We need a car radio and cassette player for drivers who still own shelves of tapes but are tired of losing the set to thieves, so the front has to come off and go home in a pocket. It fits the standard single dashboard slot (ISO 7736, 178 x 50 mm case). Behind the dashboard there is 180 mm of depth for the set, not counting its plugs. The trim leaves 210 x 62 mm for the front, and no control may stand more than 25 mm out of the dash. Keep it under 1.4 kg. We plan 200,000 a year.

It takes ordinary IEC 60094-7 cassettes: 100.4 x 63.8 mm, 8.6 mm thick and 12 mm at the tape edge, with hubs 42.5 mm, capstan holes 48 mm and locating holes 28 mm apart. Tape speed is 47.6 mm/s, -1.5 to +2.5%. It must play both sides without anyone turning the tape over. A light push should be enough for the set to take the tape and be ready within 4 seconds. An ejected tape should stand out at least 8 mm so it can be gripped. People will shove tapes in with the ignition off, and that mustn't break anything. Taking the front off should need one hand and no more than 10 N. The controls are volume, source, seek, bass boost and six station presets, all readable at night.

Supply is the car's 12 V, 14.4 V running, through a 10 A blade fuse. It drives four 4 ohm speakers with at least 35 W peak each, and has FM/AM, an aerial socket, four phono sockets, a changer socket and a wired remote jack. It lives in a dry but dusty cabin, freezing in winter and baking when parked. We have presses, moulding, die casting, machining, board assembly and painting in house, and regular suppliers for sintered, turned, headed, extruded and rubber parts, springs, glass, plating, heat treatment, motors and electronics.

**Design reasoning**

**What the brief comes down to**

The hard limit is height. A cassette must enter above the capstans, come down over them and play, with a circuit board underneath, inside a 50 mm case. The other cases that size parts are a thumb pushing against a dead drive, a tape pulled either way at constant speed, and the amplifier's heat in a closed dashboard.

**Fitting a tape deck into 50 mm**

1. *Cassette short side first, tape edge to the right.* The slot is then 64.6 mm wide in a 170 mm face and leaves about 105 mm for dial and keys. Long side first would leave about 70 mm.

2. *The cassette comes down; the deck stays still.* Capstans reach 12.8 mm above the deck plate. A 10 mm drop puts the raised cassette's underside at 14 mm, so it passes with 1.2 mm to spare. Raising the deck instead would lift the 24 mm tall capstan motor to 54.5 mm, while the cover's underside is at 52.4 mm. As drawn, 2 mm remains between reel shafts and board, and 0.5 mm between the top rivet and the cover.

3. *Thin steel box, cast rear wall.* The chassis is 0.8 mm galvanised steel and the cover 0.6 mm. Making both 1.2 mm would add about 240 g and take 1.2 kg past the limit. The rear wall is 3 mm die-cast A380 with ten fins, and the amplifier is clamped to it over thermal grease. A 0.8 mm steel wall would spread heat about seven times worse (50 x 0.8 against 96 x 3).

**Taking the tape from the driver's hand**

4. *A separate gear motor drives one slide.* The capstan motor is governed and runs one way; the slide must go both ways. A 14-tooth pinion of module 0.8 moves it 33.5 mm: 33.5 / (2π x 5.6) = 0.95 turn, or 2.9 s at 20 rpm. Cams in the slide raise and lower the cassette and then select fast forward, rewind, reverse and forward play, so no second actuator is needed.

5. *A spring link between pull-in arm and eject lever.* With the ignition off the drive hardly yields. The arm gives 20 degrees on its 47.1 mm radius, about 16 mm at the cassette, so the face stops a thumb before the drive is loaded.

6. *Spindles that sink.* If a hub's teeth land on the splines, the spindle slides down a square stem by up to 3.2 mm and rises as it turns.

**Pulling tape both ways**

7. *Two capstans, one motor, one belt.* The belt wraps one flywheel and runs with its back on the other, so they turn opposite ways. A second motor would add mass and a second speed to adjust. Taking the belt's middle as the pitch line, 2400 x 7.7 / 40.6 = 455 rpm, and a 2 mm capstan gives 47.7 mm/s.

8. *Sprung pinch rollers.* Each roller rides on a sliding acetal carrier. Its spring is compressed 6.8 mm at 0.46 N/mm, giving 3.1 N before friction.

9. *Felt slipping clutches for take-up.* The idler drives the drum at 455 x 3.5 / 9.5 = 168 rpm, and even an empty hub needs only about 42, so the felt always slips. I aim for 30 to 65 g cm. With 1.7 N at 5.6 mm mean radius and friction of 0.35 to 0.5, less 3 g cm of drag, the felt gives about 31 to 46. For winding, a roller on the slide bridges the clutch.

10. *Oil-filled bronze bushes* carry capstans and reels. They stand 3.7 mm above the plate, just under the cassette, because a longer bush lowers the edge load from the pinch roller.

**A front that goes home in a pocket**

11. *Two lugs at the right, one sprung hook at the left.* A latch at each end would need two releases, and so two hands. The hook catches 0.9 mm of the back shell. Pressing the button 2.6 mm drives a 35 degree cone against the steel latch and lifts it 1.7 mm. A sprung plunger then swings the left end out 4.8 mm for the fingers.

12. *Keys in groups on moulded hinges.* Thirteen keys come from three translucent ABS mouldings, and dome switches return them after 0.4 mm. Lamps on the key board light them from behind. The volume, source and bass knobs stay dark, so the names VOL, SRC and BASS stand beside them on the face shell, 3.1 mm tall, and are lit the same way. The display gets its light through an acrylic guide and a white film.

**Sound on one fuse**

13. *Bridged outputs.* One-ended outputs swing 7.2 V at most: 7.2² / 4 = 13 W peak. Bridged, the ceiling is 14.4² / 4 = 52 W before losses, and the chosen chip is rated 40 W per channel.

**How the pieces are made at 200,000 a year**

- *Progressive dies:* chassis, cover, deck plate, slide, hanger, housing, levers, latch, amplifier bracket and display frame. Each is one thickness, and any bend has an inner radius of one thickness. Where a 2.6 mm tapping screw bites into sheet, the hole is drawn into a collar; the main board's M2.5 screws draw their own.
- *Spring strip, stamped:* the hold-down and carrier leaves.
- *Die casting:* the heat sink, with drafted fins, then tumbled and passivated; the zinc flywheels, whose belt track is turned in the chucking that drills the bore.
- *Injection moulding:* PC-ABS sub panel; ABS shells, door, keys and knobs; acrylic window and light guide; acetal and PA6 deck parts. They need draft, cored thick places and no undercuts beyond the small snap for the door's pins. The face shell is of translucent ABS under opaque paint, which is then milled off the flat tops of its raised names.
- *Sintering:* bushes and pinion. *Cold heading:* rivets, pegs, guide pins, roller pins and reel shafts. *Turning:* the pulley. *Coiling:* the wire springs. *Board assembly:* the main board and key board.
- *Steel-rule die:* felt, diffuser, insulating sheet and the idler's rubber tyre.
- *Bought:* motors, head, belt, pinch and winder rollers, capstans, tuner, amplifier, display glass, switches, sockets and screws.

**Order of assembly**

1. Press the bushes into the deck plate; stake guide pins, idler arm, slide and carriers.
2. Fit carrier springs and leaf, reels with clutches, capstans, motors, belt, head and pinch rollers.
3. Join hanger, catcher and housing, and lower them in; add eject lever, pull-in arm and springs.
4. Solder the main board and screw it into the chassis over its insulating sheet.
5. Add the amplifier bracket, grease and heat sink, and screw the chip and sockets to it.
6. Plug in the deck, lower it and screw it from underneath. Add the cover.
7. Fit latch, ejector and door to the sub panel, screw it on, and push in the fuse.
8. Close the key board between the face shells, push on the knobs, and swing the face in under its lugs.

**Check against the brief**

- Slot: met, 178 x 50 mm case.
- Front: met, 190 x 56 mm of 210 x 62 mm. Taken off, the face measures 170 x 48 x 24.3 mm over its knobs and release stem; the brief sets no pocket size, so that is to be tried.
- Depth and projection: met, 161 of 180 mm behind the dash and 22.3 of 25 mm in front, at the source button.
- Mass: met, 1.2 of 1.4 kg.
- Cassette fit: met; spindles 42.5, capstans 48 and guide pins 28 mm apart, with 0.4 mm of room round the cassette in the slot.
- Both sides without turning: met by the two capstans and a four-track head.
- Tape speed: to be tested. It is 47.7 mm/s by the diameters; belt creep, perhaps 2%, must be trimmed out at the motor.
- Light push: the link spring gives way at about 2 N at the cassette; to be tested with friction.
- Ready in 4 s: 2.9 s at 20 rpm, to be tested under load.
- Ejected tape: met, nearly 11 mm in front of the face's crown, for the 8 mm asked.
- Pushing with the ignition off: missed in part. A thumb is stopped by the face, but a fingertip forced more than 3 to 4 mm into the slot still bears on the drive, and so does a thumb when the front is off. Before release, a slipping clutch must go between the loading motor's shaft and the pinion, set above the torque that loading and ejecting need and below what gears and rack bear; both have to be measured. After a slip the motor's encoder no longer tells where the slide stands, so it must count afresh from the slide's end stop. The model still lacks this clutch.
- Release: one button, so one hand; about 7 N estimated for the 10 N allowed; it rests on friction and is to be tested.
- 35 W peak: met at 14.4 V by the chip's rating, for short peaks. Missed with the engine off, where the ceiling is 12² / 4 = 36 W before losses. Is full power with the engine running enough, or is a voltage converter worth its price, heat and room? All four channels at once draw 4 x √(35 / 4) = 12 A, which is above the fuse's 10 A rating and so suits short peaks only. Temperature at long, loud play isn't shown: it must be worked out from the chip's losses and the heat sink's thermal resistance in a closed dashboard, then tested.
- Readable at night: to be tested. Of the ten controls asked for, seek and the six presets are lit themselves, and volume, source and bass have lit names beside them: 7 + 3 = 10. Without these names three would be dark. How well they all read is to be tested.
- Tuner, sockets, fuse and controls: met; all those asked for are fitted.
- Cold, heat and dust: to be tested; the door covers only the tape slot.

Weak spots still open:

- The pinion bears on a soft rack only 0.8 mm thick, at more pressure than endless life allows. It is greased and sees few passes, but the slide needs a wider or hardened rack unless a sum for those passes clears this one; a life test must confirm it.
- A pinch carrier stands 0.67 mm off the capstan bush in play, and heat, play and bending may use up to 0.46 of that, which leaves 0.21.
- Take-up torque depends on the felt's real friction. Measure it, and change the clutch spring if it leaves the range aimed for.
- The knobs are plain push fits. Their grip after heat and creep must be worked out; if it is too weak, they need a snap.
- Only soldered tabs hold the display frame, and the squeezed contact strip always pulls on them. If the solder's creep strength proves too low, the tabs must be made longer and bent over behind the board.

design.py (build123d, millimetres) builds the pieces and their assembly, and ends with product, the parts list, where each made piece names the folder of its shop programs. Its other words: bodies: what moves as one, the first standing still; joins: how the copies of a body hold; joints: a tree, each at 0 in the pose drawn; stops: copies that meet at the end of a range; couples: gears, screws, belts and cables; followers: pushed along until they touch; springs: their two ends; cables: drawn only; order: each copy with the way it comes from, and how far; show: about six seconds of the product at work; stands: false if it is held, hung or bolted down; mounted: what a wall, door or bench holds; pushed: stays until it is moved on; bends: pressed aside as the other moves; limbs: a latch, tab or flap that bends as part of its piece; yearly: how many are made in a year; spec: the ratings, loads, sizes and flows of such a product; turn: leaves its place by turning; aside: pushed off its place meanwhile. Part 1 of 3:

FILE: design.py
"""Car cassette receiver: steel case, detachable face, auto-reverse deck with motor loading."""
from math import acos, asin, atan2, cos, degrees, dist, pi, radians, sin, tan

from build123d import *


X, Y, Z = Vector(1, 0, 0), Vector(0, 1, 0), Vector(0, 0, 1)
CUT, KEEP = Mode.SUBTRACT, Mode.INTERSECT

# Case: y runs back from the dashboard
CASE_W, CASE_H, BEZEL_W, BEZEL_H = 178, 50, 190, 56  # ISO 7736
MID = BEZEL_H / 2
FLOOR, TOP = MID - CASE_H / 2, MID + CASE_H / 2
T, COVER_T = 0.8, 0.6  # strip; each bend has an inner radius of one thickness
B = 2 * T  # from a bend's outer corner to where the sheet is flat again
SIDE, FRONT, REAR, COVER_END = CASE_W / 2 - COVER_T - 0.1, 6.2, 152.5, 141
VENT, VENT_X, VENT_PITCH, VENT_ROW, VENT_ROW_PITCH = 3.2, 82.5, 7.5, 108.5, 5.7
COVER_PADS = [(x, y, 6.5, length) for x in (-77, 57) for y, length in ((20, 7.5), (34, 10.5))]
COVER_EARS = {1: 105.5, -1: 122}  # y on each side
CLIP, CLIP_Z = (7, 1.2), TOP - 8  # the ears' barbs
DIMPLE, DIMPLES = 9, [(91.5, 24), (54.5, 33.5), (49, 22.5)]
PILOT, COLLAR, FINE_PILOT = 2.1, 0.9, 2  # for tapping screws of 2.6, and for M2.5 ones that draw their own collar
FRONT_SCREWS = [(x, z) for x in (-81, 81) for z in (20, 45)]
REAR_SCREWS = [(-82.5, 25.5), (82.5, 25.5), (25.5, 11.5)]
STANDOFF, STANDOFF_H, BOARD_T, SHEET_T = 7, 3, 1.6, 0.5
BOARD_W, BOARD_Y, BOARD_Z = 172, (9, 150.5), FLOOR + T + STANDOFF_H
BOARD_TOP, EARTH_SCREWS = BOARD_Z + BOARD_T, [(-77.5, 19), (-77.5, 126), (56, 128)]
SINK_T, FIN_H, FIN_PITCH, NOTCH_PITCH = 3, 5.5, 8.25, 7.2
FINS = [-57 + FIN_PITCH * k for k in range(8)] + [63.7, 63.7 + FIN_PITCH]
NOTCHES = [-80.5 + NOTCH_PITCH * k for k in range(12)] + [61.2, 61.2 + NOTCH_PITCH]
# What stands on the main board, as x and z at the rear wall
AMP, POWER, PHONO, AERIAL, BUS, REMOTE = (3, 22), (-33, 22), (46, 30), (72, 15.5), (-60, 15), (-74, 13)
LEAD_SOCKETS, PIN_PITCH = {"head": ((66, 68), 5), "loading": ((-80, 62), 5), "motor": ((67, 124), 3)}, 2  # x, y and ways: the deck plugs in
AMP_T, AMP_SCREW, PHONO_PITCH, FUSE_Z, TUNER, AERIAL_EAR = 4.5, 18, 14, 12, (77, 64), 10
SOCKET_SCREWS = [PHONO, (AERIAL[0], AERIAL[1] + AERIAL_EAR)]

# Face: x across, y up from the middle, z out of the dashboard
FACE = Pos(0, 0, MID) * Rot(90, 0, 0)
FACE_W, FACE_H, FACE_R, WALL = 170, 48, 4.5, 1.6
CROWN_R, CROWN_Y, FACE_Z, BEZEL_Z = 200, -12, 15.5, 13
SEAT, BACK, SEAM, PCB, PCB_T, KEY_Z, INSIDE = 0.7, 0.8, 2.4, 5.8, 1, 10.2, 13  # levels inside the face
SLOT_X, SLOT_Y = -10.4, 12.5
WINDOW_AT, WINDOW = (3, -5.3), (84, 11.5)
DIAL, DIAL_R, BASS, BASS_R = (-65, -3.2), 13.3, (73.7, -2), 5.5
ROW, KEY_H, PRESET_PITCH = -17.5, 5, 16.6
PRESETS = [-19.7 + PRESET_PITCH * k for k in range(6)]
KEYS = {  # x, y, width, height, corner radius, how far it stands proud
    "off": (-50, ROW, 10, KEY_H, 2.4, 1.5), "shift": (-39, ROW, 5, KEY_H, 2.4, 1.8),
    **{f"preset {k + 1}": (x, ROW, 12, KEY_H, 1, 1.2) for k, x in enumerate(PRESETS)},
    "mode": (-75.5, 13, 10, 7.4, 1, 0.4), "sound": (-51.4, 13, 10, KEY_H, 2.4, 0.4),
    "eject": (31.2, 15.5, 9.5, 6.5, 1, 1.4), "display": (31, 6.7, 10, 4.6, 2.2, 1.2), "disc": (51.1, 15.1, 20.5, KEY_H, 1, 1.4),
    "release": (-78, ROW, 9.5, KEY_H, 2.4, 2.6)}
MODE_KEY = [(-80.5, 8.8, 1), (-75, 8.8, 1), (-70, 12.6, 6), (-65, 14.2, 0.9), (-65, 16.4, 0.9), (-80.5, 16.4, 1.5)]
ROCKER, SWITCH_H, KEY_GAP, KEY_GO = 7, 3.1, 0.15, 0.4  # the disc key has a switch at each side
LEGENDS = {"VOL": (-45.3, 0.9), "SRC": (-45.3, -10), "BASS": (73.7, -11.5)}  # lit names beside the dark knobs
LETTERS = {  # strokes through points of x and y, each from 0 to 4
    "A": "00 04 44 40, 02 42", "B": "32 34 04 00 40 42 02", "C": "44 04 00 40", "L": "04 00 40",
    "O": "00 04 44 40 00", "R": "00 04 44 42 02 40", "S": "44 04 02 42 40 00", "V": "04 20 44"}
FACE_SCREWS = [(-80, 3.5), (-46, -5), (56, -2), (79, 13), (79, -17)]
PLUG_AT, PLUG, PANEL_PINS = (56, -10), (22, 5), "GND +5V LAMP SDA SCL KEY1 KEY2 KEY3 DIAL_A DIAL_B SOURCE BASS"
LUGS, LUG_W, LUG_X, FACE_SWING = (-16, 10), 6, FACE_W / 2 - 1.3, 4.6  # the face hangs under two lugs at the right
LATCH_X, LATCH_T, LATCH_HOOK, LATCH_SEAT, LATCH_RAMP, LATCH_GO, RELEASE_GO = -76, 1, -3.5, 3, 35, 1.6, 2.6  # and a hook holds it at the left
STEM, LATCH_Z = (LATCH_X, ROW), -(FRONT + 1.5) / 2
EJECTOR, EJECTOR_GO, EJECTOR_SEAT = (-81.8, 0), 4.8, -0.2  # swings the released face out
DOOR_AT, DOOR_X, DOOR_L, DOOR_T = (3.2, 48.3), (-47, 23.5), 15.5, 1.6  # y and z of its hinge

# Deck, from the top of its plate midway between the reels
DECK = Vector(-13.7, 56, 20.5)
CASSETTE, CASSETTE_THICK, TAPE_EDGE, TAPE_Z = (63.8, 100.4, 8.6), 12, 35.2, 10  # IEC 60094-7 compact cassette
REELS, CAPSTANS, GUIDES = [[(x, s * y) for s in (-1, 1)] for x, y in ((0, 21.25), (31, 24), (28, 14))]
SHAFT, SHAFT_L, REEL_JOURNAL, REEL_TIP, TIGHT, KNOB_TIGHT = 2, 21.8, 1.95, 1.6, 0.03, 0.09
MOTOR, MOTOR_SCREW, FLYWHEEL_D, PULLEY_D, BELT_T, BELT_Z = (55, 48), 8.5, 40, 7.1, 0.6, -7.7  # 2400 rpm gives 47.7 mm/s
BELT_TRACK, CROWN = 3.8, 0.1
BOSS_R, DRUM_R, IDLER_R, IDLER_PIVOT, IDLER_ARM, IDLER_TIP, IDLER_SWING = 3.5, 9.5, 21, (-1.2, 0), 24, 32, 4.3
IDLER_PEG, IDLER_SEAT, FELT_T, BUSH, BUSH_TOP, TYRE_T, SENSOR_R = (-6.5, 15), 17.5, 1.2, 5.1, 3.7, 2, 6.3
HUB_Z, DRUM_Z, WHEEL_Z, SPINDLE_Z, SPINDLE_SEAT, CAP_Z, SINK = -2.6, -5.6, -9.4, 4, 8.9, 10.9, 3.2  # levels on a reel's shaft
WINDER_R, ROLLER_R, ROLLER_H, PIN, CAPSTAN_TIP, SHOE_H = 5, 5.25, 5, 1.5, 12.8, 3.8
STROKE, NOSE_X, NOSE_Y, HEAD_PEG, SPARE = 3.8, 23.2, 5.25, 12.5, 0.7  # cams and slots leave a pinch carrier SPARE beyond where its capstan stops it
CARRIER_X, CARRIER_L, CARRIER_RIVETS, CARRIER_Y = 37, 24, (47, 54.5), (CAPSTANS[0][1], 0, CAPSTANS[1][1])
PIN_X = CAPSTANS[0][0] + SHAFT / 2 + ROLLER_R - CARRIER_X  # on its carrier; the squeezed roller keeps its hub off the cassette, and the carrier off the bush
FOLLOWERS = [(NOSE_X, CARRIER_Y[0] + NOSE_Y), (HEAD_PEG, 0), (NOSE_X, CARRIER_Y[2] + NOSE_Y)]
HEAD_SCREWS, AZIMUTH = [(4, -8.5), (4, 8.5)], 0.7  # the second screw tilts the head on a wave washer
SPRING_Z = (9.5, 2.8, 9.5)  # of the carriers' springs: level with the nips, and near the head's cam
LEAF_POSTS, LEAF_T, LEAF_W, LEAF_PRESS = [(51.5, -12), (51.5, 12)], 0.15, 6, 0.45
REVERSE, REWIND, FORWARD_WIND, PARKED, LIFTED, TRAVEL = 5.5, 11, 15.5, 19, 23.5, 33.5  # the slide's way from forward play to eject
SLIDE_X, SLIDE_RIVETS = -33.2, [(-21, -16), (-21, 43)]
WINDERS = [(0.5 - DRUM_R - WINDER_R, y + way) for (_, y), way in zip(REELS, (FORWARD_WIND, REWIND))]  # in fast wind one of these rollers bridges a clutch
MODULE, TEETH, RACK_Z, PINION_Y = 0.8, 14, 5.5, -15
PINION_Z = RACK_Z + MODULE * TEETH / 2
LEFT, RIGHT, FOOT_W = -41, 74, 12
FEET = [(LEFT - 5, -37), (LEFT - 5, 55), (RIGHT + 5, -35), (RIGHT + 5, 55)]
DROP, SLACK, ROOF, MOUTH, CLAW_Y, TONGUE_Y, TONGUE_Z = 10, 0.4, 16.1, -34.6, 8, 1.2, 4  # the housing sinks SLACK further than the cassette
HANGER_AT, HANGER_X, HANGER_PEG, HANGER_SWING, HANGER_BACK = (68, 22), (-31.4, 37.4), (40, 17), 10.2, 75
HANGER_Z = ROOF + T + DROP + SLACK + 0.4
HOLD_RIVETS, HOLD_T, HOLD_W = [(11.5, 16), (11.5, 22)], 0.2, 5
ARM_AT, ARM_KNEE, ARM_L, ARM_W, PULL = (-45.5, 39.5), (14, -2.5), 47.1, 7, 34
LEVER_Z, ARM_Z, LEVER_NOSE = HANGER_Z + T + 0.5, HANGER_Z + 2 * T + 0.6, 6.6
LINK_Z = ARM_Z - 0.15
LINK_AT, LINK_LEAN, GIVE, FLAG_R, FLAG_Z = (-16.5, -4.3), 24, 20, 22.5, -4.5  # the arm gives GIVE degrees ahead of the eject lever: the face stops a thumb before that
LEVER_TAB, ANCHOR, ANCHOR_Z = (-16, 8.8), (LEFT - 5, -11), 25.3  # the loading spring hooks into these
CATCHER_Y, CATCHER_W, CATCHER_PLAY, CATCHER_BACK = (49, 62), 8.8, 1.4, 1.25  # the peg draws it back as the hanger sinks
LOWER_FLANGE, UPPER_FLANGES, WAY_IN = (53, 59), [(CATCHER_Y[0], 52.5), (59.5, 70)], 7.7
ARM_SWING = degrees(asin(PULL / 2 / ARM_L))
RIVET, TAIL, RUN = 3, 2, 3.2  # shoulder, tail, and the hole or slot that runs on the shoulder
DECK_SCREWS = [(DECK.X + x, DECK.Y + y) for x, y in FEET]
BOARD_SCREWS = EARTH_SCREWS + DECK_SCREWS
SPRINGS = {  # outside, wire, active coils, free and fitted length
    "carrier": (4, 0.4, 12, 19, RIGHT - T - CARRIER_X - CARRIER_L), "reverse": (4, 0.4, 12, 19, RIGHT - T - CARRIER_X - CARRIER_L - STROKE),
    "clutch": (5.5, 0.35, 3, 7.5, DRUM_Z - WHEEL_Z - 1), "spindle": (4.8, 0.25, 3, 8, SPINDLE_SEAT - BUSH_TOP), "loading": (4.2, 0.5, 58, 35.5, 55), "link": (4, 0.5, 11, 18, 14),
    "latch": (3.4, 0.3, 10, 13, 9), "release": (4.4, 0.3, 7, 15, 9.4), "ejector": (3.4, 0.35, 9, 13.5, FRONT + EJECTOR_SEAT)}
DOOR_WIRE, DOOR_COIL, DOOR_TURNS, DOOR_PITCH, DOOR_LEGS, DOOR_LEAN = 0.3, 1.35, 8, 0.32, (8, 2.3), (17, 4)


def turned(point, angle, about=(0, 0)):
    x, y, a = point[0] - about[0], point[1] - about[1], radians(angle)
    return about[0] + x * cos(a) - y * sin(a), about[1] + x * sin(a) + y * cos(a)


def rect(x0, y0, x1, y1, r=0, mode=Mode.ADD):
    with Locations(((x0 + x1) / 2, (y0 + y1) / 2)):
        RectangleRounded(abs(x1 - x0), abs(y1 - y0), r, mode=mode) if r else Rectangle(abs(x1 - x0), abs(y1 - y0), mode=mode)


def pad(at, w, h, r=0, mode=Mode.ADD):
    rect(at[0] - w / 2, at[1] - h / 2, at[0] + w / 2, at[1] + h / 2, r, mode)


def discs(d, places=((0, 0),), mode=Mode.ADD):
    with Locations(*places):
        Circle(d / 2, mode=mode)


def slot(a, b, w, mode=Mode.ADD):
    SlotCenterPoint(((a[0] + b[0]) / 2, (a[1] + b[1]) / 2), b, w, mode=mode)


def outline(*corners, grow=0, mode=Mode.ADD):
    """A polygon, grown all round; a third number rounds that corner."""
    face = Face(Wire.make_polygon([c[:2] for c in corners]))
    for c in corners:
        if len(c) > 2:
            face = face.fillet_2d(c[2], [face.vertices().sort_by_distance(c[:2])[0]])
    if grow:
        face = Face(face.outer_wire().offset_2d(grow))
    add(face if face.normal_at().Z > 0 else -face, mode=mode)


def level(z):
    return Plane.XY.offset(z)


def across(y):
    """A sketch plane of x and z; what is extruded from it grows forward."""
    return Plane.XZ.offset(-y)


def bend(corner, length, a, b, t=T):
    """A right-angle bend. Its outer corner starts at corner and runs along the third axis; the sheets leave it along a and b."""
    along = Vector(*map(abs, a.cross(b)))
    centre = Vector(corner) + (a + b) * 2 * t
    section = Face(Wire.make_polygon([centre - a * t, centre - a * 2 * t, centre - a * 2 * t + along * length, centre - a * t + along * length]))
    add(Solid.revolve(section, 90, Axis(centre, a.cross(b))))


def flare(at, length, way, out, angle=30, reach=2, t=T, r=T):
    """Turns a sheet that ends along way toward out. `at` is the corner of its end on that side; gives that corner, way and out of the new end."""
    at, axis = Vector(at), Axis(Vector(at) + out * r, way.cross(out))
    along = Vector(*map(abs, axis.direction)) * length
    section = Face(Wire.make_polygon([at, at - out * t, at - out * t + along, at + along]))
    way, out = way.rotate(axis, angle), out.rotate(axis, angle)
    add([Solid.revolve(section, angle, axis), Solid.extrude(section.rotate(axis, angle), way * reach)])
    return axis.position - out * r + way * reach, way, out


def emboss(at, way, w, l, h, t=T, along=Y):
    """A pad of w x l (round if l is None) that rises h from the face at `at`, with walls of 45 degrees."""
    for sunk, mode in ((0, Mode.ADD), (t, CUT)):
        with BuildSketch(Plane(Vector(at) - way * sunk, along.cross(way), way)) as root:
            RectangleRounded(w + 2 * h, l + 2 * h, h + 0.5) if l else Circle(w / 2 + h)
        extrude(root.sketch, h, taper=45, mode=mode)


def collar(at, way, d=PILOT):
    """A hole whose rim is drawn out of the face at `at`."""
    add(Solid.make_cylinder(d / 2 + T / 2, COLLAR, Plane(at, z_dir=way)))
    add(Solid.make_cylinder(d / 2, T + COLLAR, Plane(Vector(at) - way * T, z_dir=way)), mode=CUT)


def turn(*profile):
    """A solid of revolution about z, from (radius, z)."""
    with BuildPart() as p:
        with BuildSketch(Plane.XZ):
            outline(*profile)
        revolve(axis=Axis.Z)
    return p.part


def rod(d, z0, z1, at=(0, 0), mode=Mode.ADD):
    add(Solid.make_cylinder(d / 2, z1 - z0, Plane((*at, z0))), mode=mode)


def block(x0, x1, y0, y1, z0, z1, mode=Mode.ADD):
    add(Solid.make_box(x1 - x0, y1 - y0, z1 - z0, Plane((x0, y0, z0))), mode=mode)


def make_chassis():
    with BuildPart() as p:
        with BuildSketch(level(FLOOR)):
            rect(B - SIDE, FRONT + B, SIDE - B, REAR - B)
        extrude(amount=T)
        for s in (-1, 1):
            bend((s * SIDE, FRONT + B, FLOOR), REAR - FRONT - 2 * B, -s * X, Z)
            with BuildSketch(Plane.YZ.offset(s * SIDE)):
                outline((FRONT + B, FLOOR + B), (REAR - B, FLOOR + B), (REAR - B, TOP - 1.3, 1), (FRONT + B, TOP - 1.3, 1))
                pad((12, 26.5), 4, 17, 1, CUT)  # takes the sleeve's catch
                pad((COVER_EARS[s], CLIP_Z), CLIP[0] + 1.6, CLIP[1] + 1.4, 0.5, CUT)
                for k in range(7):
                    slot((99.2 + 5.2 * k, 30), (99.2 + 5.2 * k, 38.2), 2.6, CUT)
                for z in (9, 30.7):
                    slot((148, z), (148, z + 10.3), 2.6, CUT)
                outline((140, 11), (141, 11), (141, 28), (145, 28), (145, 29), (140, 29), mode=CUT)
            extrude(amount=-s * T)
            for y, way, z0, z1, tip in ((FRONT, Y, 9, 50, 73.5), (REAR, -Y, 21, 30, 78.5)):  # ears for the sub panel and the heat sink
                bend((s * SIDE, y, z0), z1 - z0, -s * X, way)
                with BuildSketch(across(y)):
                    outline((s * (SIDE - B), z0), (s * (SIDE - B), z1), (s * tip, z1, 1.5), (s * tip, z0, 1.5))
                extrude(amount=T, dir=way)
            for y, z in DIMPLES:
                emboss((s * (SIDE - T), y, z), -s * X, DIMPLE, None, 0.7)
        for y, way, x0, x1, top in ((FRONT, Y, -72, 72, 13), (REAR, -Y, REAR_SCREWS[2][0] - 4, REAR_SCREWS[2][0] + 4, 15)):
            bend((x0, y, FLOOR), x1 - x0, way, Z)
            with BuildSketch(across(y)):
                outline((x0, FLOOR + B), (x1, FLOOR + B), (x1, top, 1.5), (x0, top, 1.5))
            extrude(amount=T, dir=way)
        for x, z in FRONT_SCREWS:
            collar((x, FRONT + T, z), Y)
        for x, z in REAR_SCREWS:
            collar((x, REAR - T, z), -Y)
        for at in BOARD_SCREWS:
            emboss((*at, FLOOR + T), Z, STANDOFF, None, STANDOFF_H)
            rod(3 if at in DECK_SCREWS else FINE_PILOT, FLOOR, BOARD_TOP, at, CUT)  # the deck's screws pass up into collars in its feet
    return p.part


def make_cover():
    t, b, edge = COVER_T, 2 * COVER_T, CASE_W / 2
    flat, start, skirt, ear = edge - b, FRONT + 0.2 + b, TOP - 5, TOP - 11.5
    with BuildPart() as p:
        with BuildSketch(level(TOP)):
            rect(-flat, 10, flat, COVER_END)
            outline((-83.5, 10), (-83.5, start, 1), (84.5, start, 1), (84.5, 10))
            rect(-edge, 97, -86, 106, 0.5, CUT)
            for row, (left, right) in enumerate(zip((9, 6, 4, 3, 2), (2, 3, 4, 8, 10))):
                xs = [VENT_PITCH * k - VENT_X for k in range(left)] + [VENT_X - VENT_PITCH * k for k in range(right)]
                discs(VENT, [(x, VENT_ROW - VENT_ROW_PITCH * row) for x in xs], CUT)
            for k, length in zip((22, *range(15)), (13.4,) * 13 + (11, 9, 6.5)):
                slot((VENT_X - VENT_PITCH * k, 133.5), (VENT_X - VENT_PITCH * k, 133.5 - length), VENT, CUT)
            for k in range(4):  # over the tuner's trimmers
                slot((70, 34 + 9 * k), (76, 34 + 9 * k), 5, CUT)
        extrude(amount=-t)
        for s, y0, y1 in ((1, 10, COVER_END), (-1, 10, 97), (-1, 106, COVER_END)):
            y = COVER_EARS[s]
            dip = [(y + 12.5, skirt), (y + 7.2, ear, 1), (y - 7.2, ear, 1), (y - 12.5, skirt)] if y0 < y < y1 else []
            bend((s * edge, y0, TOP), y1 - y0, -s * X, -Z, t)
            with BuildSketch(Plane.YZ.offset(s * edge)):
                outline((y0, TOP - b), (y1, TOP - b), (y1, skirt, 1), *dip, (y0, skirt, 1))
            extrude(amount=-s * t)
        for s, y in COVER_EARS.items():
            emboss((s * (edge - t), y, CLIP_Z), -s * X, CLIP[1], CLIP[0], 0.6, t)
        for x in (-66, 58):  # tabs under the sub panel's rim
            bend((x, start - b, TOP), 8, Y, -Z, t)
            block(x, x + 8, start - b, start - t, TOP - b - t, TOP - b)
            bend((x, start - t, TOP - 2 * b - t), 8, -Y, Z, t)
            with BuildSketch(level(TOP - 2 * b - t)):
                outline((x, start - t - b), (x, 3, 1), (x + 8, 3, 1), (x + 8, start - t - b))
            extrude(amount=t)
        for x, y, w, length in COVER_PADS:
            emboss((x, y, TOP - t), -Z, w, length, 0.5, t)
    return p.part

def make_heat_sink():
    """x across, y up, z forward from the wall's inner face."""
    half, shelf = SIDE - T - 0.3, REAR - COVER_END - 0.2
    with BuildPart() as p:
        with BuildSketch(level(-SINK_T)):
            rect(-half, FLOOR, half, TOP, 1)
        extrude(amount=SINK_T, taper=1)
        with BuildSketch():
            rect(0.1 - half, TOP - 3.3, half - 0.1, TOP - 0.06, 0.9)
        extrude(amount=shelf + 3, taper=1)
        block(-half, half, TOP - COVER_T, TOP, shelf, shelf + 3, CUT)  # the cover's ledge
        with BuildSketch():
            rect(-78, TOP - 11, -63.5, TOP - 2, 1)
        extrude(amount=2.5, taper=3)
        with BuildSketch(level(-SINK_T)):
            rect(-75.5, TOP - 8.5, -66, TOP + 2, 1)
        extrude(amount=3.5, taper=3, mode=CUT)
        with BuildSketch(level(shelf + 3)):
            for x in NOTCHES:
                pad((x, TOP), 3.5, 7.4)
        extrude(amount=-10.3, taper=2, mode=CUT)
        with BuildSketch(level(-SINK_T)):
            for x in FINS:
                rect(x - 1.1, 30, x + 1.1, TOP, 0.8)
        extrude(amount=-FIN_H, taper=3)
        with BuildSketch(level(-SINK_T)):  # openings
            discs(3.2, REAR_SCREWS + SOCKET_SCREWS + [(AMP[0] + s * AMP_SCREW, AMP[1]) for s in (-1, 1)])
            discs(11, [(PHONO[0] + i * PHONO_PITCH / 2, PHONO[1] + k * PHONO_PITCH / 2) for i in (-1, 1) for k in (-1, 1)] + [BUS])
            discs(12.8, [AERIAL])
            discs(7, [REMOTE])
            rect(POWER[0] - 14.5, BOARD_TOP - 0.5, POWER[0] + 14.5, POWER[1] + 7, 0.8)
        extrude(amount=SINK_T, taper=-2, mode=CUT)
    return p.part

def make_bracket():
    """Clamps the amplifier chip to the heat sink, over thermal grease."""
    half = AMP_SCREW + 3.5
    with BuildPart() as p:
        with BuildSketch():
            Rectangle(2 * half, 14 - 2 * B)
        extrude(amount=T)
        for s in (-1, 1):
            bend((-half, s * 7, 0), 2 * half, -s * Y, Z)
            with BuildSketch(across(s * 7)):
                outline((-half, B), (half, B), (half, 5, 1), (-half, 5, 1))
            extrude(amount=T, dir=-s * Y)
            collar((s * AMP_SCREW, 0, T), Z)
    return p.part


def make_insulator():
    with BuildPart() as p:
        with BuildSketch():
            rect(-BOARD_W / 2, BOARD_Y[0], BOARD_W / 2, BOARD_Y[1], 2)
            discs(STANDOFF + 2 * STANDOFF_H + 0.4, BOARD_SCREWS, CUT)
            for x, y in EARTH_SCREWS[:2]:
                rect(-BOARD_W, y - 6.7, x, y + 6.7, mode=CUT)
            rect(-BOARD_W, 0, EARTH_SCREWS[0][0], EARTH_SCREWS[0][1], mode=CUT)
        extrude(amount=SHEET_T)
    return p.part


def make_main_board():
    with BuildPart() as p:
        with BuildSketch():
            rect(-BOARD_W / 2, BOARD_Y[0], BOARD_W / 2, BOARD_Y[1], 2)
            discs(3, BOARD_SCREWS, CUT)
        extrude(amount=BOARD_T)
    return p.part


def crown(z):
    """All that lies behind the face's curve when its summit is at z."""
    arc = [(-BEZEL_W, *turned((CROWN_Y, z), a, (CROWN_Y, FACE_Z - CROWN_R))) for a in (7, 0, -14)]
    base = Wire.make_polygon([arc[0], (*arc[0][:2], -20), (*arc[2][:2], -20), arc[2]], close=False)
    return Solid.extrude(Face(Wire([Edge.make_three_point_arc(*arc), *base.edges()])), X * 2 * BEZEL_W)


def front_rim(part):
    return part.faces().filter_by(GeomType.CYLINDER).sort_by(Axis.Z)[-1].outer_wire().edges()


def cassette_slot(grow=0):
    """The cassette's section with 0.4 of room: deeper at the tape edge."""
    w, thin, thick = CASSETTE[0] / 2 + 0.4 + grow, CASSETTE[2] / 2 + 0.4 + grow, CASSETTE_THICK / 2 + 0.4 + grow
    step, r = SLOT_X + 13.5 - grow / 3, 1.2 + grow
    outline((SLOT_X - w, SLOT_Y - thin, r), (step - 2, SLOT_Y - thin), (step + 1, SLOT_Y - thick), (SLOT_X + w, SLOT_Y - thick, r),
            (SLOT_X + w, SLOT_Y + thick, r), (SLOT_X - w, SLOT_Y + thick, r))


def make_sub_panel():
    rim_w, door_y = CASE_W - 1, DOOR_AT[1] - MID
    with BuildPart() as p:
        with BuildSketch():
            RectangleRounded(BEZEL_W, BEZEL_H, 4.5)
        with BuildSketch(level(BEZEL_Z + 1)):
            RectangleRounded(BEZEL_W - 6, BEZEL_H - 1.4, 5.5)
        loft()
        add(crown(BEZEL_Z), mode=KEEP)
        fillet(front_rim(p.part), 1.8)
        for z, lean, swing in ((SEAT, 0.25, 0), (SEAT + BEZEL_Z, 0.4, 0.8)):  # the face's seat, with room at the right for it to swing
            with BuildSketch(level(z)):
                rect(-FACE_W / 2 - lean, -FACE_H / 2 - lean, FACE_W / 2 + lean + swing, FACE_H / 2 + lean, FACE_R + lean)
        loft(mode=CUT)
        for s in (-1, 1):  # cores in the cheeks and corners
            for z, lean in ((0, 0), (7.5, 0.2)):
                x0, x1, y0, y1 = rim_w / 2 + 0.1 + lean, BEZEL_W / 2 - 1.8 - 8 * lean, CASE_H / 2 + 0.3 + lean / 2, BEZEL_H / 2 - 1.3 - lean
                with BuildSketch(level(z)):
                    half = [(s * x0, y0, 1), (s * (76 + lean), y0), (s * (76 + lean), y1), (s * x1, y1, 3)]
                    outline(*half, *[(x, -y, *r) for x, y, *r in half[::-1]])
            loft(mode=CUT)
        with BuildSketch():
            RectangleRounded(rim_w, CASE_H, 1.5)
        extrude(amount=-FRONT, taper=0.7)
        with BuildSketch(level(-1.5)):
            RectangleRounded(rim_w - 4.6, CASE_H - 4.7, 0.5)
        extrude(amount=1.5 - FRONT, taper=-0.7, mode=CUT)
        block(-52, 52, CASE_H / 2 - 2.2, CASE_H / 2 - COVER_T, -9, -FRONT)  # the cover's ledge
        with BuildSketch(level(-1.5)):
            discs(8, [(x, z - MID) for x, z in FRONT_SCREWS])
            for y in (-12.5, 0):  # the latch's guides
                for s in (-1, 1):
                    pad((LATCH_X + s * (LATCH_T / 2 + 0.9), y), 1.5, 5)
            pad((LATCH_X + 0.5, LATCH_SEAT + SPRINGS["latch"][4] + 0.8), 4, 1.6)
        extrude(amount=1.5 - FRONT, taper=0.7)
        for x in (DOOR_X[0] - 2.4, DOOR_X[1] + 0.2):  # the door's pins click in over a finger, rooted in a pocket, that springs 0.3
            block(x - 0.6, x + 2.8, door_y - 3.1, door_y - 0.3, -1.5, -0.2, CUT)
            with BuildSketch(Plane.YZ.offset(x)):
                rect(door_y - 2.3, -5.2, CASE_H / 2 - 1, -0.2)
                discs(2.2, [(door_y, -DOOR_AT[0])], CUT)
                rect(door_y - 1.1, -DOOR_AT[0], door_y - 0.3, -0.2, mode=CUT)
                throat = [(0.85, -DOOR_AT[0]), (0.85, -4.3), (1.1, -5.2)]
                outline(*[(door_y + y, z) for y, z in throat], *[(door_y - y, z) for y, z in throat[::-1]], mode=CUT)
            extrude(amount=2.2)
        for y in LUGS:  # each is cored through the seat
            block(LUG_X, FACE_W / 2 + 1, y - LUG_W / 2, y + LUG_W / 2, SEAM + 0.1, SEAM + 1.8)
            block(LUG_X - 0.2, FACE_W / 2 + 0.4, y - LUG_W / 2 - 0.2, y + LUG_W / 2 + 0.2, -1.5, SEAM + 0.1, CUT)
        with BuildSketch(level(SEAT)):
            discs(5.4, [(x, z - MID) for x, z in FRONT_SCREWS])
        extrude(amount=-SEAT - FRONT + 2, taper=1, mode=CUT)
        rod(7, -1.5, EJECTOR_FLANGE + EJECTOR_GO, EJECTOR, CUT)
        for x, z in FRONT_SCREWS:
            rod(3, -FRONT, 0, (x, z - MID), CUT)
        with BuildSketch(level(SEAT)):
            pad(PLUG_AT, PLUG[0] + 3, PLUG[1] + 2, 0.5)
            discs(5.6, [EJECTOR])
            discs(3.3, [STEM])
            rect(LATCH_X - LATCH_T / 2 - 0.15, LATCH_HOOK, LATCH_X + LATCH_T / 2 + 0.15, LATCH_HOOK + 3.2 + LATCH_GO)
        extrude(amount=-SEAT - 1.5, mode=CUT)
        for z, grow in ((-1.5, 1.2), (-0.5, 0.2), (0.3, 0.2), (SEAT, 0.6)):  # the slot leads in from both sides
            with BuildSketch(level(z)):
                cassette_slot(grow)
        loft(ruled=True, mode=CUT)
    return p.part


def make_door():
    """About its hinge, shut."""
    x0, x1 = DOOR_X
    with BuildPart() as p:
        with BuildSketch():
            outline((x0, -DOOR_L, 1), (x1, -DOOR_L, 1), (x1, 0), (x0 + 3.4, 0), (x0 + 3.4, -5.2), (x0, -5.2))
        extrude(amount=DOOR_T)
        for d, start, end in ((2, x0 - 2.6, x1 + 2.6), (3, x0 + 3.4, x1)):
            add(Solid.make_cylinder(d / 2, end - start, Plane((start, 0, 0), z_dir=X)))
        with BuildSketch(Plane.YZ.offset(SLOT_X)):  # rides on the cassette and holds the door over its thick part
            outline((-12.2, DOOR_T), (-11.7, DOOR_T + 1.9, 0.5), (-4, DOOR_T))
        extrude(amount=0.7, both=True)
    return p.part


def door_spring_legs():
    """Where each leg leaves the coil, and its heading along the wire; z is the coil's axis."""
    length = DOOR_PITCH * (DOOR_TURNS + (DOOR_LEAN[0] - DOOR_LEAN[1]) / 360)
    return [(Vector(*turned((-DOOR_COIL, 0), a), z), Vector(*turned((0, 1), a))) for a, z in zip(DOOR_LEAN, (0, length))]


def make_door_spring():
    (first, coming), (last, going) = door_spring_legs()
    inner, outer, end = DOOR_COIL - 0.17, DOOR_COIL + 0.17, last.Z + 0.17
    with BuildPart() as p:
        add(turn((inner, -0.17), (outer, -0.17), (outer, end), (inner, end)))
        for at, way, length in ((first, -coming, DOOR_LEGS[0]), (last, going, DOOR_LEGS[1])):
            add(Solid.make_cylinder(DOOR_WIRE / 2, length, Plane(at, z_dir=way)))
    return p.part


def make_latch():
    """Stands on edge behind the face's seat."""
    front, back, seat, hook = LATCH_Z + 2.25, LATCH_Z - 2.25, LATCH_SEAT, LATCH_HOOK
    foot = ROW + 0.9 - 3.6 * tan(radians(LATCH_RAMP))
    with BuildPart() as p:
        with BuildSketch():
            outline((ROW + 0.9, front), (seat, front), (seat, back, 0.5), (foot, back, 0.5), (foot, front - 3.6))
            pad((seat + 2, LATCH_Z), 6, 2.1, 0.5)
            # A nose of 40 degrees lets the face click in
            outline((hook, front), (hook, SEAM + 0.1), (hook - 1, SEAM + 0.1), (hook - 1, SEAM + 0.4), (hook + 0.5, SEAM + 2.2), (hook + 3, SEAM + 2.2, 0.5), (hook + 3, front))
        extrude(amount=LATCH_T / 2, both=True)
    return p.part


EJECTOR_FLANGE = 0.8 - FRONT


def make_ejector():
    """A cap over its spring."""
    return turn((0, BACK), (2.6, BACK, 0.3), (2.68, EJECTOR_FLANGE), (3.3, EJECTOR_FLANGE), (3.3, 0.2 - FRONT), (1.88, 0.2 - FRONT), (1.8, EJECTOR_SEAT), (0, EJECTOR_SEAT))


def key_shape(name, grow=0):
    x, y, w, h, r, _ = KEYS[name]
    if name == "mode":
        outline(*MODE_KEY, grow=grow)
    elif w == h:
        discs(w + 2 * grow, [(x, y)])
    else:
        pad((x, y), w + 2 * grow, h + 2 * grow, r + grow)


def make_face_shell():
    with BuildPart() as room:
        with BuildSketch(level(SEAM)):
            RectangleRounded(FACE_W - 2 * WALL, FACE_H - 2 * WALL, FACE_R - WALL)
        extrude(amount=INSIDE - SEAM, taper=0.7)
        add(crown(FACE_Z - WALL), mode=KEEP)
        with BuildSketch(level(SEAM)):
            cassette_slot(1.4)
        extrude(amount=INSIDE, taper=-3, mode=CUT)
        with BuildSketch(level(PCB)):
            discs(4.2, FACE_SCREWS)
        extrude(amount=INSIDE, taper=-0.7, mode=CUT)
        for x, y, w, h in (KEY_POSTS["pair"] + KEY_POSTS["group"]):  # seats of the upper keys
            block(x - w / 2, x + w / 2, y - h / 2, y + h / 2, KEY_Z + 1, INSIDE, CUT)
    with BuildPart() as panel:  # the sunk field round the bass knob
        with BuildSketch(level(SEAM)):
            rect(67, -9.5, 81.5, 19, 1)
        extrude(amount=FACE_Z)
        add(crown(FACE_Z - 0.3), mode=CUT)
    with BuildPart() as sweep:  # the crease that runs from the dial over the sound key, and fades at both ends
        rod(46, SEAM, FACE_Z, (-49, -4.5))
        add(crown(FACE_Z).rotate(Axis((-64, 13, 13.9), (18, 5.4, -0.75)), -9), mode=CUT)
    with BuildPart() as p:
        with BuildSketch(level(SEAM)):
            RectangleRounded(FACE_W, FACE_H, FACE_R)
        extrude(amount=FACE_Z, taper=0.7)
        add(crown(FACE_Z), mode=KEEP)
        fillet(front_rim(p.part), 1.8)
        add([room.part, panel.part, sweep.part], mode=CUT)
        with Locations(DIAL):
            add(turn((0, 14.2), (DIAL_R, 14.2), (DIAL_R + 5, 16), (0, 16)), mode=CUT)
        with BuildSketch(level(FACE_Z - 1.1)):
            rect(PRESETS[0] - 7.3, ROW - 3.8, PRESETS[-1] + 7.6, ROW + 4, 1.8)
        extrude(amount=2, mode=CUT)
        for x in PRESETS[:-1]:
            with BuildSketch(Plane.YZ.offset(x + PRESET_PITCH / 2)):
                outline((ROW - 3.2, 14), (ROW + 3.2, 14), (ROW + 3.2, 16.2, 1.5), (ROW - 3.2, 16.2, 1.5))
            extrude(amount=0.7, both=True)
        with BuildSketch(level(SEAM)):
            cassette_slot()
        extrude(amount=FACE_Z, taper=-3, mode=CUT)
        for z, grow in ((SEAM, 0.6), (SEAM + 1.1, 0)):  # leads the ejected cassette out
            with BuildSketch(level(z)):
                cassette_slot(grow)
        loft(mode=CUT)
        for y in LUGS:
            block(LUG_X - 0.6, FACE_W / 2, y - LUG_W / 2 - 0.4, y + LUG_W / 2 + 0.4, SEAM, SEAM + 2.2, CUT)
        with BuildSketch(level(KEY_Z + 1)):
            for name in KEYS:
                key_shape(name, 0.25)
            pad(WINDOW_AT, WINDOW[0] + 0.2, WINDOW[1] + 0.2, 0.6)
            discs(2 * DIAL_R + 0.6, [DIAL])
            discs(2 * BASS_R + 0.6, [BASS])
        extrude(amount=6, mode=CUT)
        for at in FACE_SCREWS:
            rod(1.6, PCB, 11.5, at, CUT)
        for word, (x, y) in LEGENDS.items():  # flat on top, where the paint is milled off
            with BuildSketch(level(14)):
                for k, letter in enumerate(word):
                    for stroke in LETTERS[letter].split(", "):
                        points = [(x + 2.4 * (k + 0.5 - len(word) / 2) + 0.35 * (int(i) - 2), y + 0.65 * (int(j) - 2)) for i, j in stroke.split()]
                        for a, b in zip(points, points[1:]):
                            slot(a, b, 0.5)
            extrude(amount=FACE_Z - 13.7 - (y - CROWN_Y) ** 2 / 2 / CROWN_R)
    return p.part


def make_back_shell():
    with BuildPart() as p:
        with BuildSketch(level(BACK)):
            RectangleRounded(FACE_W, FACE_H, FACE_R)
        extrude(amount=SEAM - BACK)
        with BuildSketch(level(SEAM)):
            RectangleRounded(FACE_W - 2 * WALL - 0.3, FACE_H - 2 * WALL - 0.3, FACE_R - WALL)
            offset(amount=-1, mode=CUT)
            pad((SLOT_X, FACE_H / 2), CASSETTE[0] + 6, 8, mode=CUT)
        extrude(amount=1.3)
        for at in FACE_SCREWS:
            rod(6.4, SEAM, PCB - PCB_T, at)
            rod(4.2, BACK, 2.7, at, CUT)
            rod(2.3, BACK, PCB, at, CUT)
        block(-2, 2, -FACE_H / 2, WALL - FACE_H / 2, SEAM - 0.5, SEAM, CUT)  # clears the face shell's gate
        for at in BOARD_PROPS:
            rod(2, SEAM, PCB - PCB_T, at)
        with BuildSketch(level(BACK)):
            cassette_slot(0.6)
            pad(PLUG_AT, PLUG[0] + 0.6, PLUG[1] + 0.6, 0.3)
            discs(3.3, [STEM])
            rect(LATCH_X - 1, LATCH_HOOK - 0.1, LATCH_X + 1, LATCH_HOOK + 3.6 + LATCH_GO)
        extrude(amount=SEAM - BACK, mode=CUT)
    return p.part


def make_key_board():
    x, y = FACE_W / 2 - WALL - 0.5, FACE_H / 2 - WALL - 0.4
    left, right = SLOT_X - 34.8, SLOT_X + 34.8
    with BuildPart() as p:
        with BuildSketch():
            outline((-x, -13, 1), (-71, -13, 1), (-71, -y, 1), (x, -y, 3), (x, y, 3), (right, y, 1), (right, 4.25, 1), (left, 4.25, 1), (left, y, 1), (-x, y, 3))
            discs(2.2, FACE_SCREWS, CUT)
            discs(1.3, KEY_PEGS["pair"] + KEY_PEGS["group"], CUT)
            discs(0.9, FRAME_PINS, CUT)
        extrude(amount=PCB_T)
    return p.part


def key_cap(name):
    (x, y, w, h, r, proud), tip = KEYS[name], PCB + SWITCH_H + KEY_GAP
    with BuildPart() as p:
        for z, draft in ((KEY_Z, 0), (KEY_Z + 10, 0.12)):
            with BuildSketch(level(z)):
                key_shape(name, -draft)
        loft()
        add(crown(FACE_Z + proud), mode=KEEP)
        fillet(front_rim(p.part), 0.5)
        top = p.part.bounding_box().max.Z
        if name == "disc":  # its middle field is sunk
            with BuildPart() as field:
                block(x - 3.4, x + 3.4, y - 4, y + 4, KEY_Z, top + 1)
                add(crown(FACE_Z + proud - 0.5), mode=CUT)
            add(field.part, mode=CUT)
        if name != "release":
            for z, wall in ((KEY_Z, 2.2), (top - 2.2, 2.35)):  # cored, with a rib that presses the switch
                with BuildSketch(level(z)):
                    pad((x, y + 0.8 * (name == "mode")), w - wall, min(h, 4.8) - wall, 1.1 if r > 2 else 0.7)
            loft(mode=CUT)
            for side in (-ROCKER, ROCKER) if name == "disc" else (0,):
                with BuildSketch(level(tip)):
                    pad((x + side, y + 0.8 * (name == "mode")), 1.1, 2.8)
                extrude(amount=top - 2.2 - tip, taper=-0.7)
    return p.part


def hinge_below(name, root):
    """A springy arm from a post at x = root, along under the key and up to its far end: x0, y0, x1, y1."""
    x, y, w, h, r, _ = KEYS[name]
    end = x + (w / 2 - r - 0.6) * (1 if root < x else -1) * (w > h)
    return [(min(root, end - 0.6), y - h / 2 - 2, max(root, end + 0.6), y - h / 2 - 0.8), (end - 0.6, y - h / 2 - 2, end + 0.6, y - h / 2 + 0.5)]


KEY_ROOTS = {"off": -43.25, "shift": PRESETS[0] - PRESET_PITCH / 2, **{f"preset {k + 1}": x - PRESET_PITCH / 2 for k, x in enumerate(PRESETS)}}
KEY_POSTS = {"strip": [(x, ROW - 0.1, 1.5, 8.8) for x in sorted(set(KEY_ROOTS.values()))],  # clamped between shell and board: x, y, width, height
             "pair": [(-60.7, 16, 3, 5)], "group": [(50, 6, 7, 3.2)]}
KEY_PEGS = {"strip": [], "pair": [(-60.7, 14.5), (-60.7, 17.5)], "group": [(47.8, 6), (52.2, 6)]}  # in holes of the board
BOARD_PROPS = [(-52, 16), (-52, -12.5), (-20, -19), (13, -19), (46, -19), (41, 14)]


def keys(piece, names, webs, seat, spines=()):
    posts = KEY_POSTS[piece]
    with BuildPart() as p:  # hinges and posts
        with BuildSketch(level(KEY_Z)):
            for web in webs:
                rect(*web)
        extrude(amount=1)
        with BuildSketch(level(KEY_Z)):
            for x, y, w, h in posts:
                pad((x, y), w, h)
            for spine in spines:
                rect(*spine)
        extrude(amount=seat - KEY_Z)
        with BuildSketch(level(KEY_Z)):
            for x, y, w, h in posts:
                pad((x, y), w, h if KEY_PEGS[piece] else 3)
        extrude(amount=PCB - KEY_Z, taper=1)
        for at in KEY_PEGS[piece]:
            rod(1.2, PCB - PCB_T, PCB, at)
        add([key_cap(name) for name in names])
    return p.part


def make_key_strip():
    posts = KEY_POSTS["strip"]
    spine = (posts[0][0] - 0.75, ROW + 3.5, posts[-1][0] + 0.75, ROW + 4.7)
    return keys("strip", KEY_ROOTS, [web for name, root in KEY_ROOTS.items() for web in hinge_below(name, root)], INSIDE, [spine])


def make_key_pair():
    return keys("pair", ("mode", "sound"), [(-78.5, 17.3, -48.5, 18.5), (-78.5, 16, -77.3, 18.5), (-49.7, 15, -48.5, 18.5)], KEY_Z + 1)


def make_key_group():
    webs = hinge_below("eject", 47.7) + [(46.5, 7, 47.7, 11), (35.5, 6.1, 47, 7.3), (KEYS["disc"][0] - 0.6, 7, KEYS["disc"][0] + 0.6, 13)]
    return keys("group", ("eject", "display", "disc"), webs, KEY_Z + 1)

def make_release_button():
    x, y, w, h, r, _ = KEYS["release"]
    flange = INSIDE - 1.2
    with BuildPart() as p:
        add(key_cap("release"))
        block(x - w, x + w, y - h, y + h, KEY_Z, flange, CUT)
        with BuildSketch(level(flange)):  # all behind the cap
            pad((x + 0.3, y), w + 0.6, h + 2, r)
        extrude(amount=1.2)
        with Locations(STEM):
            add(turn((0, -2), (0.5, -2), (1.4, 0.9 / tan(radians(LATCH_RAMP)) - 2), (1.52, flange), (0, flange)))
        with BuildSketch(level(flange)):  # the leg that ends its stroke
            pad((x - 2.4, y), 1.6, 3)
        extrude(amount=SEAM + RELEASE_GO - flange, taper=0.7)
    return p.part


def make_window():
    with BuildPart() as p:
        with BuildSketch(level(INSIDE - 1)):
            pad(WINDOW_AT, WINDOW[0] + 2, WINDOW[1] + 2, 1)
        extrude(amount=1)
        with BuildSketch(level(INSIDE)):
            pad(WINDOW_AT, *WINDOW, 0.5)
        extrude(amount=4, taper=1)
        add(crown(FACE_Z - 0.1), mode=KEEP)
    return p.part


# The display's stack
GLASS, GLASS_Y, GLASS_Z, GLASS_T, FRAME_T, FRAME_TAB, SQUEEZE = 87, (-11.9, 2.5), 9.5, 2, 0.3, 0.6, 0.5
GLASS_X = (WINDOW_AT[0] - GLASS / 2, WINDOW_AT[0] + GLASS / 2)
FRAME_PINS = [(WINDOW_AT[0] + s * x, y + way * (0.1 + 1.5 * FRAME_T)) for y, way, xs in zip(GLASS_Y, (-1, 1), ((39,), (8, 21, 42))) for x in xs for s in (-1, 1)]
GUIDE_Y, GUIDE_Z, DIFFUSER_T = (GLASS_Y[0], GLASS_Y[1] - 2.4), 7.1, 0.2
GUIDE_LEGS = [(x, y) for x in (GLASS_X[0] + 9.3, GLASS_X[1] - 9.3) for y in (GUIDE_Y[0] + 1.5, GUIDE_Y[1] - 1.5)]


def make_display_frame():
    """It is soldered while pressed down, so it holds the contact strip squeezed and the board straight."""
    (x0, x1), t, top = GLASS_X, FRAME_T, GLASS_Z + GLASS_T + FRAME_T
    with BuildPart() as p:
        with BuildSketch(level(top)):
            rect(x0, GLASS_Y[0] - 0.1, x1, GLASS_Y[1] + 0.1)
            pad(WINDOW_AT, WINDOW[0] - 1, WINDOW[1] - 1, 0.5, CUT)
        extrude(amount=-t)
        for y, way in ((GLASS_Y[0] - 0.1 - 2 * t, Y), (GLASS_Y[1] + 0.1 + 2 * t, -Y)):
            for start in (x0, x1 - 37):
                bend((start, y, top), 37, way, -Z, t)
                with BuildSketch(across(y)):
                    rect(start, top - 2 * t, start + 37, PCB + 0.6)
                    for x, pin_y in FRAME_PINS:
                        if start < x < start + 37 and abs(pin_y - y) < t:
                            rect(x - FRAME_TAB / 2, PCB + 0.6, x + FRAME_TAB / 2, PCB - PCB_T - 0.6)
                extrude(amount=t, dir=way)
        for x, way in ((x0 - 2 * t, X), (x1 + 2 * t, -X)):
            bend((x, GLASS_Y[0] + 0.8, top), GLASS_Y[1] - GLASS_Y[0] - 1.6, way, -Z, t)
            with BuildSketch(Plane.YZ.offset(x)):
                rect(GLASS_Y[0] + 0.8, top - 2 * t, GLASS_Y[1] - 0.8, PCB + 1)
            extrude(amount=t, dir=way)
    return p.part


def make_light_guide():
    """Its ends of 45 degrees turn the lamps' light along it; prisms, deeper toward the middle, turn it out through diffuser and glass."""
    (x0, x1), (y0, y1), top = GLASS_X, GUIDE_Y, GLASS_Z - DIFFUSER_T
    with BuildPart() as p:
        with BuildSketch(across(y1)):
            outline((x0, GUIDE_Z), (x1, GUIDE_Z), (x1, top - 1.5), (x1 - 1.5, top), (x0 + 1.5, top), (x0, top - 1.5))
            for k in range(-10, 11):
                x, depth = WINDOW_AT[0] + 3.6 * k, 0.6 - 0.04 * abs(k)
                outline((x - depth, GUIDE_Z), (x + depth, GUIDE_Z), (x, GUIDE_Z + depth), mode=CUT)
        extrude(amount=y1 - y0)
        for at in GUIDE_LEGS:
            rod(2, PCB, GUIDE_Z, at)
    return p.part

def make_diffuser():
    with BuildPart() as p:
        with BuildSketch():
            rect(GLASS_X[0], GUIDE_Y[0], GLASS_X[1], GUIDE_Y[1], 0.5)
        extrude(amount=DIFFUSER_T)
    return p.part


def make_seek_ring():
    with BuildPart() as p:
        with BuildSketch(level(15.8)):
            outline((-10, 8.3), (-19.3, 4, 1.5), (-19.3, -4, 1.5), (-10, -8.3))
        extrude(amount=2.4, taper=8)
        with BuildSketch(level(18.2)):
            rect(-18.8, -1.9, -12, 1.9, 1.4)
        extrude(amount=2, taper=20)
        rod(23.4, 15, 21, mode=CUT)
        add(turn((10.5, 8.6), (DIAL_R - 0.12, 8.6), (DIAL_R, 15.8), (DIAL_R, 16.6, 0.5), (11.7, 16.6), (11.65, 14.6), (10.55, 14.6), (10.5, 11.4)))  # the volume knob shuts it in
        block(9.7, 10.6, -0.75, 0.75, 8.6, 11.4)  # key
    return p.part


def make_volume_knob():
    with BuildPart() as p:
        add(turn((6.5, 10.6), (8.6, 10.6), (8.7, 15), (11.3, 15), (11.25, 17.6, 1), (8.4, 21.6, 0.5), (7.55, 21.6), (7.4, 13.4), (6.5, 13.4)))
        block(5.7, 6.6, -0.75, 0.75, 10.6, 13.4)  # key, and three ribs that crush on the sleeve
        for a in (60, 180, 300):
            rod(1, 10.6, 13.4, turned((6.9, 0), a))
    return p.part


def make_source_button():
    bore = (3 - KNOB_TIGHT) / 2
    with BuildPart() as p:
        add(turn((0, 22.3), (3, 22.3, 20), (7.05, 21.8, 0.6), (7.15, 15), (5.95, 15), (5.85, 20.6), (2.8, 20.8), (2.65, 10.2), (bore, 10.2), (bore, 13), (1.3, 20.8), (0, 20.8)))
    return p.part


def d_shaft(d, flat):
    Circle(d / 2)
    rect(-d, flat, d, d, mode=CUT)


def make_bass_knob():
    with BuildPart() as p:
        add(turn((0, 11), (BASS_R, 11), (BASS_R - 0.1, 16.8, 0.8), (0, 17)))
        with BuildSketch(level(16.5)):
            RectangleRounded(3.4, 2 * BASS_R - 1.4, 1.2)
        extrude(amount=4.8, taper=6)
        fillet(p.faces().sort_by(Axis.Z)[-1].edges(), 0.5)
        add(turn((3.1, 11), (4.3, 11), (4.2, 15.4), (3.2, 15.4)), mode=CUT)  # all underneath
        with BuildSketch(level(11)):
            d_shaft(4 - KNOB_TIGHT, 1)
        extrude(amount=4.4, mode=CUT)
    return p.part


# From here to the bought parts: the deck
def lowered(point):
    """Where a point (y, z) of the lifted hanger is in play."""
    return turned(point, HANGER_SWING, HANGER_AT)
